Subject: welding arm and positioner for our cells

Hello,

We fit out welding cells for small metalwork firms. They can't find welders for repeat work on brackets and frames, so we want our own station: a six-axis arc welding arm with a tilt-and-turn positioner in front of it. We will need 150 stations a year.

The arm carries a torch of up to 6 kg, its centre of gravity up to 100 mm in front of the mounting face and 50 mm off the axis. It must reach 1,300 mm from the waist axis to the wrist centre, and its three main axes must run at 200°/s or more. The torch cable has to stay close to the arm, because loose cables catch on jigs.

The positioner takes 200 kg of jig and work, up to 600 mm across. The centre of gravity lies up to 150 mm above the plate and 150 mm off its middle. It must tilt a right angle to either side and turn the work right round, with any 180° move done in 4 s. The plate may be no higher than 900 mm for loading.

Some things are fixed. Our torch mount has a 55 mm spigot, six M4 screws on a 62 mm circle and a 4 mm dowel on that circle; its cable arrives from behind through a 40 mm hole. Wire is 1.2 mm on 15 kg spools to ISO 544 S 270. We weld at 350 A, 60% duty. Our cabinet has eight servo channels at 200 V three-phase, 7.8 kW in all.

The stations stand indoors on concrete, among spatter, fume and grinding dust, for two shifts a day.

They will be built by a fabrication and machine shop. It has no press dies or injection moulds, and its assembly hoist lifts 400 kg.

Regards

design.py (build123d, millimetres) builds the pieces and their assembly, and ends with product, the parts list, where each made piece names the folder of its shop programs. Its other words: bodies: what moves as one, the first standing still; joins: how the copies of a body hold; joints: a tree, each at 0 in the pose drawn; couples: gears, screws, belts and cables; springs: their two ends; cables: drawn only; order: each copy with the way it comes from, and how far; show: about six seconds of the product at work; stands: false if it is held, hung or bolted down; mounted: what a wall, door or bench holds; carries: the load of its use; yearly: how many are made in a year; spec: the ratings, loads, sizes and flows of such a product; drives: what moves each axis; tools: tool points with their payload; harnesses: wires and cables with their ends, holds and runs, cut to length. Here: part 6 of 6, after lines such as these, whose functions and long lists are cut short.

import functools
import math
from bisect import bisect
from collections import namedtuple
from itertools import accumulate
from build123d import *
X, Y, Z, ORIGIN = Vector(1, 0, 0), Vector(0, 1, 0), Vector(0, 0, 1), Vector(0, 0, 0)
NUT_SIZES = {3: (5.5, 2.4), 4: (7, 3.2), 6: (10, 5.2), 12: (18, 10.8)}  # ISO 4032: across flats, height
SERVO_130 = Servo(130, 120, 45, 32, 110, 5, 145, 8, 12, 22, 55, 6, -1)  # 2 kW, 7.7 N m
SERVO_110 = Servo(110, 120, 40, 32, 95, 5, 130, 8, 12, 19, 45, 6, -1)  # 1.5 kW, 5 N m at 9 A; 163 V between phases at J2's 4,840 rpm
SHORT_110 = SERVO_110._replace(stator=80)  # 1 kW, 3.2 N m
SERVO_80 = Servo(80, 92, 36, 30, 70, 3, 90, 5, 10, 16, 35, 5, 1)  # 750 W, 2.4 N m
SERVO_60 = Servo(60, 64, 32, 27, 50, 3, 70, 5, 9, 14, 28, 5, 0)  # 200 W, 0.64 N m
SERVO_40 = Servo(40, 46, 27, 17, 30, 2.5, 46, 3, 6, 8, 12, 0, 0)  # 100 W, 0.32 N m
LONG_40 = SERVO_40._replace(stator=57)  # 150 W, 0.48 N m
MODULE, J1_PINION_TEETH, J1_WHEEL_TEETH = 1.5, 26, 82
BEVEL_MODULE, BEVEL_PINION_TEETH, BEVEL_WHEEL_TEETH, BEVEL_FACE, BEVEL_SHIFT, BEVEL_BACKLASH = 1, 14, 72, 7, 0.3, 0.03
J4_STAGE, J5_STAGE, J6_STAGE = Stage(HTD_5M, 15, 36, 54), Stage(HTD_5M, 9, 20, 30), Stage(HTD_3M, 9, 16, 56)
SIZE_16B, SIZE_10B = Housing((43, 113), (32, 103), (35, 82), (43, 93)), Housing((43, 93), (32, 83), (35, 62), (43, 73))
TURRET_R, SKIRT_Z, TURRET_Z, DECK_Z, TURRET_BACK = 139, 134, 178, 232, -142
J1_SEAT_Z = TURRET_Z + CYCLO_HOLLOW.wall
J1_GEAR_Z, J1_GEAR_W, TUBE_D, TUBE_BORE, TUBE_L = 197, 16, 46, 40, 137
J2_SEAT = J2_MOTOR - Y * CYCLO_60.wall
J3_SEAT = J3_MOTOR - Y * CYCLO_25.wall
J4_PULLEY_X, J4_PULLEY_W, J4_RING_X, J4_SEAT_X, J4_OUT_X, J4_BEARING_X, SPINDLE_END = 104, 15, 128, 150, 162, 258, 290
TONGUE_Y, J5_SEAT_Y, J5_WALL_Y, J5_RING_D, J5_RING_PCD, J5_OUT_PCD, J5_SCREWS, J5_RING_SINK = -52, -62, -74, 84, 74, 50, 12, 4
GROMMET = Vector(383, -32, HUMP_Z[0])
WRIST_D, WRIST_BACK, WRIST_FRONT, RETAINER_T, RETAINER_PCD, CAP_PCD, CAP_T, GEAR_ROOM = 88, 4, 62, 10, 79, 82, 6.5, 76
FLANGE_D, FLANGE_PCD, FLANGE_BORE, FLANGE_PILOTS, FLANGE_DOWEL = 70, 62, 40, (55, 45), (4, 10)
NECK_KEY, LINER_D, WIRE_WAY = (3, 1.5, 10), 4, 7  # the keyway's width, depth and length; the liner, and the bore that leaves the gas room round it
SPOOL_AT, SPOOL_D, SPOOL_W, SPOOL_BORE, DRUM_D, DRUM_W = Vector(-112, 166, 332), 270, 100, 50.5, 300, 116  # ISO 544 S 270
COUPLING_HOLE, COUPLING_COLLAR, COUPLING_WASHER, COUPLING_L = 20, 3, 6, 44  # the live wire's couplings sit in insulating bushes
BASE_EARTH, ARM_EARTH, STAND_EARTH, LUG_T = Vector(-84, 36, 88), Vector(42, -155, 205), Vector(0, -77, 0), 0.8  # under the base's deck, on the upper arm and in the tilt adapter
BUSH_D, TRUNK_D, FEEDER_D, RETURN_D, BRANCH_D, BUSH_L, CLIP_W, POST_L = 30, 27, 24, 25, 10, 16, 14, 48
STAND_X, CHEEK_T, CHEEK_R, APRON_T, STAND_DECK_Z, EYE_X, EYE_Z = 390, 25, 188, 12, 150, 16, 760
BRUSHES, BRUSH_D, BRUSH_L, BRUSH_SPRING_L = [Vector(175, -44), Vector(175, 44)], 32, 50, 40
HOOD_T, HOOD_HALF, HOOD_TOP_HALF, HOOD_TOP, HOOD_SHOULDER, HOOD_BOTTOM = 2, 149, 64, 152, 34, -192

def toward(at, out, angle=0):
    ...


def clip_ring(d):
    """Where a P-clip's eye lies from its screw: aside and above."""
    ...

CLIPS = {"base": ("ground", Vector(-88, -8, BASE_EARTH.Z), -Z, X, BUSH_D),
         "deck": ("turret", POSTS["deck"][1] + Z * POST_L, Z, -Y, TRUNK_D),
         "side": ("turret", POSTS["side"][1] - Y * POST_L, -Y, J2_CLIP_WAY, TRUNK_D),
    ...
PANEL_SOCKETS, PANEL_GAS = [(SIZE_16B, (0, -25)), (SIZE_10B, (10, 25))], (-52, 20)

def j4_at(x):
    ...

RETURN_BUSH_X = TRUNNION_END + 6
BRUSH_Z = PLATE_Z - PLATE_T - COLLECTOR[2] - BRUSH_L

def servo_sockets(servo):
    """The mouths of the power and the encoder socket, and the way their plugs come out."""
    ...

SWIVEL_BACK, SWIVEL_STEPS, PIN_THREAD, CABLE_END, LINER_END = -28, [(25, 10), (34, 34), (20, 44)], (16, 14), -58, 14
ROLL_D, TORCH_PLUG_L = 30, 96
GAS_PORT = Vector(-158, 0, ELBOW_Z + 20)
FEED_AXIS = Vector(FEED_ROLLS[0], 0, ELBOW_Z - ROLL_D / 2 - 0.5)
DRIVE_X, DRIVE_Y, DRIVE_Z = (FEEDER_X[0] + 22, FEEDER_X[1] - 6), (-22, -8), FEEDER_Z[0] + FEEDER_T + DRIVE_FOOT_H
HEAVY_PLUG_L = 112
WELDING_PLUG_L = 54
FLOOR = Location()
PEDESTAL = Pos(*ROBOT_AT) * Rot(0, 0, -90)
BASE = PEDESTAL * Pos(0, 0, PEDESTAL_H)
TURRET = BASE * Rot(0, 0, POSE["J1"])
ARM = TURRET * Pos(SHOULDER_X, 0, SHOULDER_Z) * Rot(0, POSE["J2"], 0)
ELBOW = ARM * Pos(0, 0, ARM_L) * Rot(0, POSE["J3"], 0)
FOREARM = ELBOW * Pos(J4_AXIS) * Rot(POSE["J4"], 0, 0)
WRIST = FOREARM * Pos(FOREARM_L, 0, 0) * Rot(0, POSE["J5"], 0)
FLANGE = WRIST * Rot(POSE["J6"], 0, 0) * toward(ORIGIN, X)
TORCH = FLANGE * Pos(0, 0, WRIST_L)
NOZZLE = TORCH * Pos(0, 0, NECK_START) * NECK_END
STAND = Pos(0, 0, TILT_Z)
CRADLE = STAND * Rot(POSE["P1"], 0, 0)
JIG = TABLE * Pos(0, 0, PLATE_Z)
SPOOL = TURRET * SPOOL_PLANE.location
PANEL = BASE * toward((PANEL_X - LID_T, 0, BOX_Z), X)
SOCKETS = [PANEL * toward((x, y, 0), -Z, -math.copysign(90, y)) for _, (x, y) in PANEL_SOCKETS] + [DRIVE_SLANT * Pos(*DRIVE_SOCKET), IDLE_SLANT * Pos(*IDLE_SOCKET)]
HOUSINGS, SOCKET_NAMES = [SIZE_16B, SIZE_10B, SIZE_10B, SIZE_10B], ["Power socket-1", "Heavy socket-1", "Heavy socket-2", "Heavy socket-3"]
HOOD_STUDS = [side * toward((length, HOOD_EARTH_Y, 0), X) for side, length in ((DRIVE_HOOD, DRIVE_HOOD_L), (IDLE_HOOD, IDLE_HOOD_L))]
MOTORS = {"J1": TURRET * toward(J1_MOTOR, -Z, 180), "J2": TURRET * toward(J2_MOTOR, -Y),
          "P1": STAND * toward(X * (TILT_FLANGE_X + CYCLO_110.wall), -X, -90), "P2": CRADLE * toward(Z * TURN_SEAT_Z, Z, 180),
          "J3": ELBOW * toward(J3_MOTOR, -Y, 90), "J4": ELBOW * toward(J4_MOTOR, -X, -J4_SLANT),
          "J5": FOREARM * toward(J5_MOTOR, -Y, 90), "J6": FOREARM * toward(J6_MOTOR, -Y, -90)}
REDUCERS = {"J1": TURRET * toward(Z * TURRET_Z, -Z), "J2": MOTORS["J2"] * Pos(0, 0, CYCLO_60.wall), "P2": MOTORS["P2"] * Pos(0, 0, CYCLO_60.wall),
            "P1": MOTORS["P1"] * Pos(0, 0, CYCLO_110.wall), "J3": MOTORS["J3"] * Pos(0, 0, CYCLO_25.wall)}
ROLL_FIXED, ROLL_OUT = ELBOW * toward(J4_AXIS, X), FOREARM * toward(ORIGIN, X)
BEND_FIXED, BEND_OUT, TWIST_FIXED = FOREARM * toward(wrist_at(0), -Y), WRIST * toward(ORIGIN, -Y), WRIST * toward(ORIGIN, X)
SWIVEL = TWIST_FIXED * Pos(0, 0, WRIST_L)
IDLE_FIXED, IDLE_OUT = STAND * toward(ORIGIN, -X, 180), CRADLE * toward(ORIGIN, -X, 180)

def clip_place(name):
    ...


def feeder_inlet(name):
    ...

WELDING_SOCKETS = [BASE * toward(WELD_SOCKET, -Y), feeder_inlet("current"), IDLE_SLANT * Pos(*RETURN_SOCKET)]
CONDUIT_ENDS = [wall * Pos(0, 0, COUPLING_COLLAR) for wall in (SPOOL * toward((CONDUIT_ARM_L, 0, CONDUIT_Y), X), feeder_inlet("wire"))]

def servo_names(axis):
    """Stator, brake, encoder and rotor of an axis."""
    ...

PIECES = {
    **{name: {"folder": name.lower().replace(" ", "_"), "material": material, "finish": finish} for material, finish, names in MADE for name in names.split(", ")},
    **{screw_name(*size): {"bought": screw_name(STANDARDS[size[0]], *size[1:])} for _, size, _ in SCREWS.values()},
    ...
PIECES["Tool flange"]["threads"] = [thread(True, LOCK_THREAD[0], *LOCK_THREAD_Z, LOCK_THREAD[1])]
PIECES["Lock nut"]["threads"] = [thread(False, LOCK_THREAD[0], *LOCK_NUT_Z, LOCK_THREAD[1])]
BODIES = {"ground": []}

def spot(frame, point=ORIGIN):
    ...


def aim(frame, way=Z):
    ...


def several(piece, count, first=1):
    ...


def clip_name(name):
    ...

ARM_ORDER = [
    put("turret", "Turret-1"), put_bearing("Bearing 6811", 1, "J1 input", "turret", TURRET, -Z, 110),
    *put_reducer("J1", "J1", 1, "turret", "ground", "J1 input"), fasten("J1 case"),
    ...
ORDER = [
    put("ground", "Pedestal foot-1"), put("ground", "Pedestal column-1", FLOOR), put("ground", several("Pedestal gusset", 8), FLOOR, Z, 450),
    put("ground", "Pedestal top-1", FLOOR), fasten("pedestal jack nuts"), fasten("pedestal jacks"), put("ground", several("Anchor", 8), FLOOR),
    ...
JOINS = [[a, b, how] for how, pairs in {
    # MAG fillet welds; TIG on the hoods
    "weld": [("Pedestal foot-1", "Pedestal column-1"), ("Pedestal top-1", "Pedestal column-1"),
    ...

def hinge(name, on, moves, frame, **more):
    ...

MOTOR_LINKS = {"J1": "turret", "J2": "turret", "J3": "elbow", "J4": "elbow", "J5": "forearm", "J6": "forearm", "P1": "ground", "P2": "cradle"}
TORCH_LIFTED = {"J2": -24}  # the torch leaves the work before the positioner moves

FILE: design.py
JOINTS = [
    hinge("J1", "ground", "turret", TURRET * Pos(0, 0, TURRET_Z)), hinge("J2", "turret", "upper arm", ARM * toward(Y * J2_SEAT.Y, Y)),
    hinge("J3", "upper arm", "elbow", ELBOW * toward(J3_SEAT, Y)), hinge("J4", "elbow", "forearm", ROLL_FIXED * Pos(0, 0, J4_SEAT_X)),
    hinge("J5", "forearm", "wrist", WRIST * toward(Y * (J5_SEAT_Y + 6), Y)), hinge("J6", "wrist", "flange", FLANGE * Pos(0, 0, WRIST_FRONT - 4)),
    hinge("P1", "ground", "cradle", STAND * toward(X * STAND_X, X), after=TORCH_LIFTED), hinge("P2", "cradle", "table", REDUCERS["P2"], after=TORCH_LIFTED),
    *[hinge(f"{axis} rotor", link, f"{axis} rotor", MOTORS[axis]) for axis, link in MOTOR_LINKS.items()],
    hinge("J1 input", "turret", "J1 input", TURRET * Pos(0, 0, J1_GEAR_Z - 10)), hinge("J4 input", "elbow", "J4 input", ROLL_FIXED * Pos(0, 0, J4_SEAT_X)),
    hinge("J5 input", "forearm", "J5 input", BEND_FIXED * Pos(0, 0, 52)), hinge("J6 input", "wrist", "J6 input", BEND_OUT * Pos(0, 0, 42)),
    hinge("feed", "elbow", "feed roll", ELBOW * toward(FEED_AXIS - Y * 20, Y)), hinge("spool", "turret", "spool", SPOOL * Pos(0, 0, 40), holds_by=["Spool brake-1", "Spool hub-1"]),
]


def geared(follows, drive, ratio, a, b, unit=True):
    return {"follows": follows, "drive": drive, "ratio": ratio, "between": [a, b], **({"unit": True} if unit else {})}


J1_RATIO = 32.54
COUPLES = [
    geared("J1 input", "J1", J1_RATIO, "J1 input gear-1", "J1 carrier-1"),
    geared("J1 rotor", "J1 input", J1_WHEEL_TEETH / J1_PINION_TEETH, "J1 pinion-1", "J1 input gear-1", False),
    geared("J2 rotor", "J2", -121, "Size 60 input gear-1", "Size 60 carrier-1"), geared("J3 rotor", "J3", 121, "J3 input gear-1", "J3 carrier-1"),
    geared("P1 rotor", "P1", -161, "P1 input gear-1", "P1 carrier-1"), geared("P2 rotor", "P2", 121, "Size 60 input gear-2", "Size 60 carrier-2"),
    geared("J4 input", "J4", -50, "J4 wave generator-1", "J4 flexspline-1"), geared("J5 input", "J5", 50, "J5 wave generator-1", "J5 flexspline-1"),
    geared("J6 input", "J6", -BEVEL_WHEEL_TEETH / BEVEL_PINION_TEETH, "Bevel pinion-1", "Bevel wheel-1", False),
    *[{"follows": f"{axis} rotor", "drive": f"{axis} input", "between": [f"{axis} motor pulley-1", f"{axis} pulley-1"], "belt": f"{axis} belt-1"} for axis in ("J4", "J5", "J6")],
]

# Axis: the motor's rated torque in N m, the whole ratio, the gearing's efficiency, degrees a second. Peak torque is 2.4 times the rated.
RATINGS = {"J1": (3.2, J1_RATIO * J1_WHEEL_TEETH / J1_PINION_TEETH, 0.84, 240), "J2": (5, 121, 0.85, 240), "J3": (2.4, 121, 0.83, 230),
           "J4": (0.64, 75, 0.7, 430), "J5": (0.32, 75, 0.68, 430), "J6": (0.48, J6_STAGE.large / J6_STAGE.small * BEVEL_WHEEL_TEETH / BEVEL_PINION_TEETH, 0.93, 630),
           "P1": (7.7, 161, 0.85, 70), "P2": (5, 121, 0.85, 70)}
LIMITED = {"J5": {"peak": 34}, "J6": {"peak": 13}}  # the amplifiers hold these to what J5's reducer and J6's belt and gears bear
DRIVES = [{"joint": axis, "by": servo_names(axis)[::3], "rated": round(torque * ratio * efficiency), "peak": round(2.4 * torque * ratio * efficiency),
           "speed": speed, "brake": True, **({"with": "J5"} if axis == "J6" else {}), **LIMITED.get(axis, {})}
          for axis, (torque, ratio, efficiency, speed) in RATINGS.items()]
DRIVES.append({"joint": "feed", "by": ["Wire drive-1", "Feed roll-1"], "rated": 2, "peak": 5, "speed": 1400})


# ================================================================ wiring but for the leads outside
# Rails, all from the controller cabinet and the welding source, which are left out; each rail has its breaker or fuse there,
# and the cabinet's stop button drops the drives' contactor and the brake rail. Base, upper arm, pedestal, stand and both hoods have an earth screw;
# turret, elbow, forearm and cradle are earthed by their motors, and no 200 V wire goes further.
#   200 V three-phase, one servo amplifier an axis: J1 4.5 A, J2 9 A, J3 4 A, J4 1.6 A, J5 1 A, J6 1.3 A, through Power socket-1; P1 8 A and P2 9 A, through Heavy socket-2 and -3.
#   24 V, 4 A: a brake output an axis, 0.3 to 0.6 A, beside its motor's phases.
#   5 V, 1.6 A: an RS-485 encoder input an axis, each on a screened cable of three twisted pairs, through Heavy socket-1 (positioner: -2 and -3). Each socket is coded to its own plug.
#   3.6 V, 0.05 mA an encoder, keeps the turn counts: from the battery board for the arm, and from the batteries on their amplifiers for P1 and P2.
#   24 V, 3 A from the welding source, through Heavy socket-1: feed motor 2.5 A, gas valve 0.2 A, and the shock sensor's break contact, which the torch cable carries on.
#   Arc, 350 A at a duty of 60%, or 270 A without end: Welding socket-1, feeder, torch cable, torch; back by faceplate, collector ring, two brushes and Welding socket-3.
PHASES = {"J1": ("1 mm2", 4.5), "J2": ("2.5 mm2", 9), "J3": ("0.75 mm2", 4), "J4": ("AWG22", 1.6), "J5": ("AWG24", 1), "J6": ("AWG24", 1.3), "P1": ("1.5 mm2", 8), "P2": ("1.5 mm2", 9)}
SERVOS = {"J1": SHORT_110, "J2": SERVO_110, "J3": SERVO_80, "J4": SERVO_60, "J5": SERVO_40, "J6": LONG_40, "P1": SERVO_130, "P2": SERVO_110}
ARM_AXES, ARC_AMPS = list(SERVOS)[:6], 270


def lead_end(on, by, frame, at=ORIGIN, out=Z, **more):
    return {"on": on, "by": by, "at": spot(frame, at), "out": aim(frame, out), **more}


def motor_ends(axis):
    (power, encoder), out = servo_sockets(SERVOS[axis])
    _, brake_copy, encoder_copy, _ = servo_names(axis)
    plugs, row = (("M17", "M12 8"), {}) if SERVOS[axis].facing else (("JST XH 6", "JST PH 7"), {"row": aim(MOTORS[axis], X)})
    return {f"{axis} power": lead_end(brake_copy, plugs[0], MOTORS[axis], power, out, keyed="label and length", **row),
            f"{axis} encoder": lead_end(encoder_copy, plugs[1], MOTORS[axis], encoder, out, keyed="label and length", **row)}


def insert_end(n, count):
    """The back of a heavy-duty socket's insert, with its contacts in rows of four or six."""
    across, rows, pitch = (4, 10, (6.5, 6.7)) if HOUSINGS[n] is SIZE_16B else (6, 7, (4.4, 5.5))
    pins = {str(k + 1): spot(SOCKETS[n], (pitch[0] * (k % across - (across - 1) / 2), pitch[1] * (k // across - (rows - 1) / 2), -10)) for k in range(count)}
    return lead_end(SOCKET_NAMES[n], "spring", SOCKETS[n], -Z * 10, -Z, pins=pins)


def stud_end(n):
    """A ring terminal between the two nuts of a hood's earth stud."""
    return lead_end(f"Button screw M6x16-{n + 1}", "ring M6", HOOD_STUDS[n], -Z * (HOOD_T + NUT_SIZES[6][1]), -Y, row=aim(HOOD_STUDS[n], -Z))


def clip_holds(*names, after=None):
    return {name: {"by": clip_name(name), "at": spot(clip_place(name), clip_ring(CLIPS[name][4])), "along": aim(clip_place(name), X), "after": after or clip_name(name)} for name in names}


def breakout(frame, at, along):
    return {"at": spot(frame, at), "along": aim(frame, along)}


def run(frame, *via, cover="sleeve"):
    """Ends, holds and free lengths, with the fitter's points in a link's frame."""
    return {"via": [spot(frame, v) if isinstance(v, tuple) else v for v in via], **({"cover": cover} if cover else {})}


def power_wires(axis, socket, first):
    size, amps = PHASES[axis]
    cores = [("U", f"{size} red", amps), ("V", f"{size} white", amps), ("W", f"{size} black", amps), ("PE", f"{size} green-yellow", 0),
             ("BRAKE+", "AWG26 brown", 0.5), ("BRAKE-", "AWG26 blue", 0.5)]
    return [[f"{axis} {net}", f"{socket}.{first + k}", f"{axis} power.{k + 1}", f"{wire} flex", load] for k, (net, wire, load) in enumerate(cores)]


ENCODER_CORES = [("+5V", "red", 0.15), ("0V", "black", 0.15), ("DATA+", "green", 0.02), ("DATA-", "yellow", 0.02), ("BAT+", "orange", 0.001), ("BAT-", "grey", 0.001), ("SCREEN", "screen", 0)]


def encoder_cores(axis):
    """Net, colour and amps, in the order of the encoder's pins."""
    on_board = {"BAT+": f"BAT{axis[1]}", "BAT-": "GND"} if axis in ARM_AXES else {}
    return [(on_board.get(net, f"{axis} {net}"), colour, load) for net, colour, load in ENCODER_CORES]


def encoder_cable(axis, start, first=1):
    return {"kind": "3x2x0.14 screened robot cable", "d": 4, "from": start, "to": f"{axis} encoder",
            "cores": [[net, str(first + k), str(k + 1), colour, load] for k, (net, colour, load) in enumerate(encoder_cores(axis))]}


def encoder_tails(axis):
    """In the connector box the jacket ends: the battery's pair goes to the board, the other pairs and the screen's drain to the signal socket."""
    n = ARM_AXES.index(axis)
    ends = [*(f"signal.{5 * n + k}" for k in (1, 2, 3, 4)), f"battery.{2 * n + 1}", f"battery.{2 * n + 2}", f"signal.{5 * n + 5}"]
    return [[net, end, f"strip.{len(ends) * n + k + 1}", f"AWG26 {colour.replace('screen', 'white')} flex", load] for k, (end, (net, colour, load)) in enumerate(zip(ends, encoder_cores(axis)))]


def arc_wires(net, starts, end, mm2=35):
    """Extra-flexible welding leads share the current, and end in one crimped sleeve in the socket's or the plug's cable clamp; where the arm's joints bend them, they are many and fine."""
    return [[net, f"{start}.1", f"{end}.1", f"{mm2} mm2 black silicone flex", ARC_AMPS / len(starts)] for start in starts]


def floor_cable(name, kind, d, plug, socket, place, length, frame, *way):
    """From a plug to the floor duct, where it goes on to the cabinet or the welding source."""
    reach = WELDING_PLUG_L if plug.startswith("Welding") else HEAVY_PLUG_L
    return {"name": name, "ends": {"plug": lead_end(socket, "heavy-duty", place, Z * reach, drawn=plug),
                                   "duct": {"by": "open", "at": spot(frame, way[-1]), "out": aim(frame, (Vector(way[-2]) - way[-1]).normalized())}},
            "runs": [run(frame, "plug", length, *way[:-1], "duct", cover=None)], "cables": [{"kind": kind, "d": d, "from": "plug", "to": "duct"}]}


FEEDER_CORES = [("FEED+", "AWG20 red", 2.5), ("FEED-", "AWG20 black", 2.5), ("+24V", "AWG26 brown", 0.2), ("GAS", "AWG26 blue", 0.2), ("SHOCK", "AWG26 white", 0.01)]
EARTH_WIRE = "1.5 mm2 green-yellow flex"
HARNESSES = [
    {"name": "Arm", "after": "Grommet-1",
     "ends": {"power": insert_end(0, 38), "signal": insert_end(1, 35), "earth": lead_end("Earth screw-1", "ring M6", BASE, BASE_EARTH, -X, after="Earth screw-1"),
              "arm earth": lead_end("Earth screw-4", "ring M6", ARM, ARM_EARTH, Z, after="Earth screw-4"),
              "battery": {"board": "Battery board-1", "ref": "J1"}, "strip": {"by": "strip", **breakout(BASE, (-165, 0, 88), X)},
              "arc in": lead_end("Welding socket-1", "solder", WELDING_SOCKETS[0], -Z * 12, -Z, after="@box"), "gas in": lead_end("Gas inlet-1", "fitting", PANEL, (*PANEL_GAS, 14)),
              "arc out": lead_end("Welding plug-2", "solder", WELDING_SOCKETS[1], Z * WELDING_PLUG_L, after="Welding plug-2"),
              "gas out": lead_end("Gas valve-1", "fitting", feeder_inlet("gas"), Z * 14, after="@feeder"),
              "feeder": lead_end("Feeder socket-1", "M12 5", feeder_inlet("control"), Z * 14, after="@feeder"),
              **{name: end for axis in ARM_AXES for name, end in motor_ends(axis).items()}},
     "holds": {**clip_holds("base", "deck", "side", "arm low", "arm high", "shelf"), **clip_holds("roll", "elbow", "case", after=clip_name("elbow")),
               "bush": {"by": "Cable bush-1", "after": "Cable bush-1", **breakout(TURRET, Z * (J1_SEAT_Z - 10), Z)}, "grommet": {"by": "Grommet-1", **breakout(FOREARM, GROMMET + Z * 2, Z)},
               "waist motors": breakout(TURRET, (14, 62, 330), (0, 0.8, 0.6)), "elbow motors": breakout(ELBOW, (26, 62, 102), Y),
               "feeder leads": breakout(ELBOW, (-395, -118, 185), -X)},
     "runs": [run(BASE, "power", 170, "base", cover=None), run(BASE, "strip", 90, "base", cover=None), run(BASE, "signal", 85, "strip", cover="twisted"), run(BASE, "battery", 150, "strip", cover=None),
              run(BASE, "arc in", 125, "base", cover=None), run(BASE, "gas in", 165, "base", cover=None), run(BASE, "earth", 140, (-140, 10, 80), "base", cover=None),
              # The trunk lies in one turn inside the base, above its cover, and rises on the axis; turn and riser together take J1's travel
              run(BASE, "base", 560, (2, -77, 72), (75, -69, 58), (102, 4, 28), (46, 39, 25), (9, 23, 64), (0, 0, 130), "bush"),
              run(TURRET, "bush", 125, "waist motors"), run(TURRET, "waist motors", 35, "J1 power"), run(TURRET, "waist motors", 75, "J1 encoder"),
              run(TURRET, "waist motors", 195, "J2 power"), run(TURRET, "waist motors", 215, "J2 encoder"),
              run(TURRET, "bush", 135, "deck"), run(TURRET, "deck", 290, (0, -185, 250), (10, -205, 190), (50, -200, 205), "side"),
              run(ARM, "side", 600, (-70, -240, -30), (-90, -270, 40), "arm low"), run(ARM, "arm low", 370, (0, -112, 290), (0, -110, 350), "arm high"),
              run(ARM, "arm low", 150, (12, -180, 235), (34, -166, 258), "arm earth", cover=None), run(ELBOW, "arm high", 500, (50, -215, -38), (45, -230, 42), "elbow"),
              run(ELBOW, "elbow", 235, (-30, -130, 198), "case"), run(ELBOW, "case", 245, "feeder leads"), run(ELBOW, "feeder leads", 180, (-475, -84, 184), "arc out"),
              run(ELBOW, "feeder leads", 250, (-465, -40, 215), "gas out", cover=None), run(ELBOW, "feeder leads", 190, (-465, -75, 232), "feeder"),
              run(ELBOW, "elbow", 270, (14, -124, 200), (24, -96, 140), (30, -62, 99), "shelf"), run(ELBOW, "shelf", 57, "elbow motors"),
              run(ELBOW, "elbow motors", 110, "J3 power"), run(ELBOW, "elbow motors", 140, "J3 encoder"),
              run(ELBOW, "elbow motors", 240, (80, 80, 76), (170, 58, 74), "J4 power"), run(ELBOW, "elbow motors", 280, (80, 86, 70), (200, 54, 66), "J4 encoder"),
              run(ELBOW, "elbow", 235, (0, -125, 215), (-35, -65, 205), "roll"),
              run(ELBOW, "roll", 400, (94, -17, 196), (240, -11, 214), (310, -13, 211), "grommet"),
              *[run(FOREARM, "grommet", length, f"{axis} {plug}", cover=None) for axis in ("J5", "J6") for plug, length in (("power", 70), ("encoder", 90))]],
     "wires": [*[wire for k, axis in enumerate(ARM_AXES) for wire in power_wires(axis, "power", 6 * k + 1) + encoder_tails(axis)],
               *[[net, f"signal.{31 + k}", f"feeder.{k + 1}", f"{wire} flex", load] for k, (net, wire, load) in enumerate(FEEDER_CORES)],
               ["PE", "power.37", "earth.1", EARTH_WIRE], ["PE", "power.38", "arm earth.1", EARTH_WIRE], *arc_wires("ARC+", ["arc in"] * 7, "arc out", 10)],
     "cables": [{"kind": "PU hose", "d": 6, "from": "gas in", "to": "gas out"}, *[encoder_cable(axis, "strip", len(ENCODER_CORES) * k + 1) for k, axis in enumerate(ARM_AXES)]]},
    # These leads lie slack in the drive hood, so that it slides clear of the motor with them plugged in
    {"name": "Tilt", "after": "Earth screw-2",
     "ends": {"socket": insert_end(2, 15), "earth": lead_end("Earth screw-2", "ring M6", MOTORS["P1"], STAND_EARTH, -X), "stud": stud_end(0), **motor_ends("P1")},
     "runs": [run(STAND, "socket", 560, (680, -110, -130), (540, -50, -170), "P1 power"), run(STAND, "socket", 540, (690, -115, -100), (570, -70, -140), "P1 encoder", cover=None),
              run(STAND, "socket", 700, (720, 90, -150), (520, 110, -175), "earth", cover=None), run(STAND, "socket", 200, "stud", cover=None)],
     "wires": power_wires("P1", "socket", 1) + [["PE", "socket.14", "earth.1", EARTH_WIRE], ["PE", "socket.15", "stud.1", EARTH_WIRE]], "cables": [encoder_cable("P1", "socket", 7)]},
    {"name": "Turn", "after": "End cap-2",
     "ends": {"socket": insert_end(3, 14), "stud": stud_end(1), **motor_ends("P2"), "return": lead_end("Welding socket-3", "solder", WELDING_SOCKETS[2], -Z * 12, -Z),
              **{f"brush {k + 1}": lead_end(f"Brush-{k + 1}", "screw", CRADLE, at + Z * BRUSH_Z, -Z, after=f"Brush-{k + 1}") for k, at in enumerate(BRUSHES)}},
     "holds": {**clip_holds("cradle"), "hood": {"by": "Return bush-1", "after": "Return bush-1", **breakout(IDLE_FIXED, Z * (RETURN_BUSH_X + BUSH_L / 2), Z)}},
     "runs": [run(CRADLE, "P2 power", 305, (150, -50, -35), (185, 30, -5), "cradle"), run(CRADLE, "P2 encoder", 360, (160, -55, -70), (200, 30, -20), "cradle", cover=None),
              run(CRADLE, "brush 1", 325, (175, -44, 85), (195, 20, 30), "cradle", cover=None), run(CRADLE, "brush 2", 230, (175, 44, 85), "cradle", cover=None),
              # The clip stands beyond P2's motor, so that half a metre of the sleeved bundle takes P1's turn
              run(CRADLE, "cradle", 560, (-60, 80, 20), (-190, 40, 8), (-330, 3, 2), "hood"), run(STAND, "hood", 260, (-455, 75, -15), "socket"),
              run(STAND, "hood", 300, (-458, -60, -10), (-418, -95, -70), "return", cover=None), run(STAND, "socket", 200, "stud", cover=None)],
     "wires": [*power_wires("P2", "socket", 1), ["PE", "socket.14", "stud.1", EARTH_WIRE], *arc_wires("ARC-", ["brush 1", "brush 2"], "return", 50)], "cables": [encoder_cable("P2", "socket", 7)]},
    {"name": "Feeder leads", "after": "Panel nut M25-2",
     "ends": {"socket": lead_end("Feeder socket-1", "solder", feeder_inlet("control"), -Z * 10, -Z, pitch=2.5),
              "valve": lead_end("Gas valve-1", "solder", feeder_inlet("gas"), (12, 28, -20), X),
              "drive": lead_end("Wire drive-1", "lead", ELBOW, (-230, -44, 240), after="Wire drive-1")},
     "runs": [run(ELBOW, "socket", 150, (-270, -44, 275), "drive"), run(ELBOW, "socket", 65, "valve", cover="twisted")],
     "wires": [[FEEDER_CORES[pin - 1][0], f"socket.{pin}", end, *FEEDER_CORES[pin - 1][1:]]
               for pin, end in ((1, "drive.1"), (2, "drive.2"), (3, "drive.3"), (5, "drive.4"), (3, "valve.1"), (4, "valve.2"))]},
    {"name": "Feeder strap", "after": "Panel nut M25-2",
     "ends": {"socket": lead_end("Welding socket-2", "solder", WELDING_SOCKETS[1], -Z * 12, -Z),
              "drive": lead_end("Wire drive-1", "lead", ELBOW, (-290, -44, 200), -X, after="Wire drive-1")},
     "runs": [run(ELBOW, "socket", 67, "drive", cover=None)], "wires": arc_wires("ARC+", ["socket"] * 2, "drive")},
    {"name": "Feeder hose", "after": "Wire drive-1",
     "ends": {"valve": lead_end("Gas valve-1", "fitting", feeder_inlet("gas"), -Z * 40, -Z), "drive": lead_end("Wire drive-1", "fitting", ELBOW, GAS_PORT)},
     "runs": [run(ELBOW, "valve", 210, (-220, 32, 265), "drive", cover=None)], "cables": [{"kind": "PU hose", "d": 6, "from": "valve", "to": "drive"}]},
    # The torch cable comes with a power pin at each end, and only J4 twists it.
    # It runs through the hollow J4 and J6 in one sleeve: five fine welding leads, the shock sensor's pair, the gas hose, and the wire's 4 mm liner in a guide hose of its own.
    # In the mount the gas passes into the ring between the liner and the bore, and goes on round the liner through the neck.
    {"name": "Hose pack", "after": "@feeder",
     "ends": {"feeder": lead_end("Torch plug-1", "lead", ELBOW, j4_at(DRIVE_X[1] + TORCH_PLUG_L), X), "torch": lead_end("Cable plug-1", "lead", SWIVEL, Z * CABLE_END, -Z)},
     "runs": [run(FOREARM, "feeder", 825, (25, 5, 38), (200, 0, -8), (320, 0, 0), (480, 42, 46), (572, 14, 66), "torch")],
     "wires": [*arc_wires("ARC+", ["feeder"] * 5, "torch", 10), ["+24V", "feeder.2", "torch.2", "AWG26 brown flex", 0.01], ["SHOCK", "feeder.3", "torch.3", "AWG26 white flex", 0.01]],
     "cables": [{"kind": kind, "d": d, "from": "feeder", "to": "torch"} for kind, d in (("PU hose", 6), ("wire guide hose with steel spiral liner", 6.5))]},
    floor_cable("Power lead", "robot power cable", 20, "Power plug-1", "Power socket-1", SOCKETS[0], 700, PEDESTAL, (-465, -15, 385), (-530, -40, 150), (-568, 55, 14), (-568, 130, 14)),
    floor_cable("Signal lead", "screened robot signal cable", 15, "Heavy plug-1", "Heavy socket-1", SOCKETS[1], 750, PEDESTAL, (-495, 10, 420), (-565, -10, 150), (-595, 65, 12), (-595, 130, 12)),
    floor_cable("Welding lead", "welding cable 70 mm2", 17, "Welding plug-1", "Welding socket-1", WELDING_SOCKETS[0], 965, PEDESTAL,
                (-200, -220, 420), (-380, -200, 220), (-590, -80, 30), (-622, 50, 12), (-622, 130, 12)),
    floor_cable("Tilt lead", "screened servo cable", 15, "Heavy plug-2", "Heavy socket-2", SOCKETS[2], 985, FLOOR, (975, -45, 300), (900, 20, 90), (720, 200, 10), (640, 480, 10)),
    floor_cable("Turn lead", "screened servo cable", 15, "Heavy plug-3", "Heavy socket-3", SOCKETS[3], 790, FLOOR, (-650, 80, 280), (-650, 180, 80), (-635, 360, 10), (-630, 560, 10)),
    floor_cable("Return lead", "welding cable 70 mm2", 17, "Welding plug-3", "Welding socket-3", WELDING_SOCKETS[2], 910, FLOOR, (-590, -35, 320), (-600, 80, 90), (-600, 340, 11), (-602, 560, 11)),
]

# The wire's insulating Bowden conduit, from the spool to the feeder, is 2,060 long; over the travel of J2 and J3 its couplings lie 1,620 apart at most.
# Its loop, in the turret's frame, as (link, place, direction)
CONDUIT_LOOP = [("turret", (-485, 235, 690), (-0.05, -0.3, 0.95)), ("turret", (-465, 100, 925), (0.1, -0.6, 0.8)), ("upper arm", (-430, -160, 1240), (0.1, -0.55, 0.85)),
                ("upper arm", (-375, -270, 1540), (0.4, 0.05, 0.9)), ("elbow", (-175, -160, 1610), (0.7, 0.5, -0.5))]
CONDUITS = [{"d": 11, "finish": "black rubber", "through": [
    ["turret", spot(CONDUIT_ENDS[0], Z * COUPLING_L), aim(CONDUIT_ENDS[0])], *[[link, spot(TURRET, at), aim(TURRET, way)] for link, at, way in CONDUIT_LOOP],
    ["elbow", spot(CONDUIT_ENDS[1], Z * COUPLING_L), aim(CONDUIT_ENDS[1], -Z)]]}]


def arm_to(angles, seconds, wire=0):
    feeding = {"feed": round(math.degrees(2 * wire / ROLL_D)), "spool": round(math.degrees(2 * wire / SPOOL_D))} if wire else {}
    return {"move": {**dict(zip(ARM_AXES, angles)), **feeding}, "seconds": seconds, "steady": bool(wire)}


PARKED = (12, -24, 2, -30, 12, 30)
SHOW = [arm_to((-0.2, 4.3, -1.4, -7.9, 12.3, 3.9), 0.5), arm_to((3, 4.3, -1.4, -7.5, 11.8, 3.6), 1, wire=130), arm_to(PARKED, 0.7),
        {"move": {"P1": -95, "P2": -90}, "seconds": 1.5},
        arm_to((-2.7, -38.1, 53.4, 15.7, -21.3, 4), 0.8), arm_to((4, -38.4, 53.8, 15.3, -23.1, 2.8), 1, wire=260), arm_to(PARKED, 0.7)]

product = {
    "name": "Six-axis arc welding robot with two-axis positioner",
    "yearly": 150,
    "pieces": PIECES, "bodies": BODIES, "joins": JOINS, "joints": JOINTS, "couples": COUPLES, "drives": DRIVES,
    "tools": [{"on": "Tool flange-1", "at": spot(TORCH), "payload_kg": 6}, {"on": "Faceplate-1", "at": spot(JIG), "payload_kg": 200}],
    "carries": [{"on": ["Faceplate-1"], "newtons": 2000}],
    "springs": [{"copy": f"Brush spring-{k + 1}", "from": ["cradle", spot(CRADLE, at + Z * (BRUSH_Z - BRUSH_SPRING_L))], "to": ["cradle", spot(CRADLE, at + Z * BRUSH_Z)]}
                for k, at in enumerate(BRUSHES)],
    "harnesses": HARNESSES, "cables": CONDUITS, "order": ORDER, "show": SHOW,
    "stands": False, "mounted": ["Pedestal foot-1", "Floor plate-1", *several("Anchor", 16)],
    "spec": {"grams": 750000, "volts": 200, "watts": 7800, "mates": [["Tool flange-1", f"PCD {FLANGE_PCD}"]],
             "flows": [{"of": "argon", "bar": 0.2, "in": spot(TORCH, ((WIRE_WAY + LINER_D) / 4, 0, CABLE_END + 2)), "out": spot(NOZZLE, (5, 0, 44))}]},
}
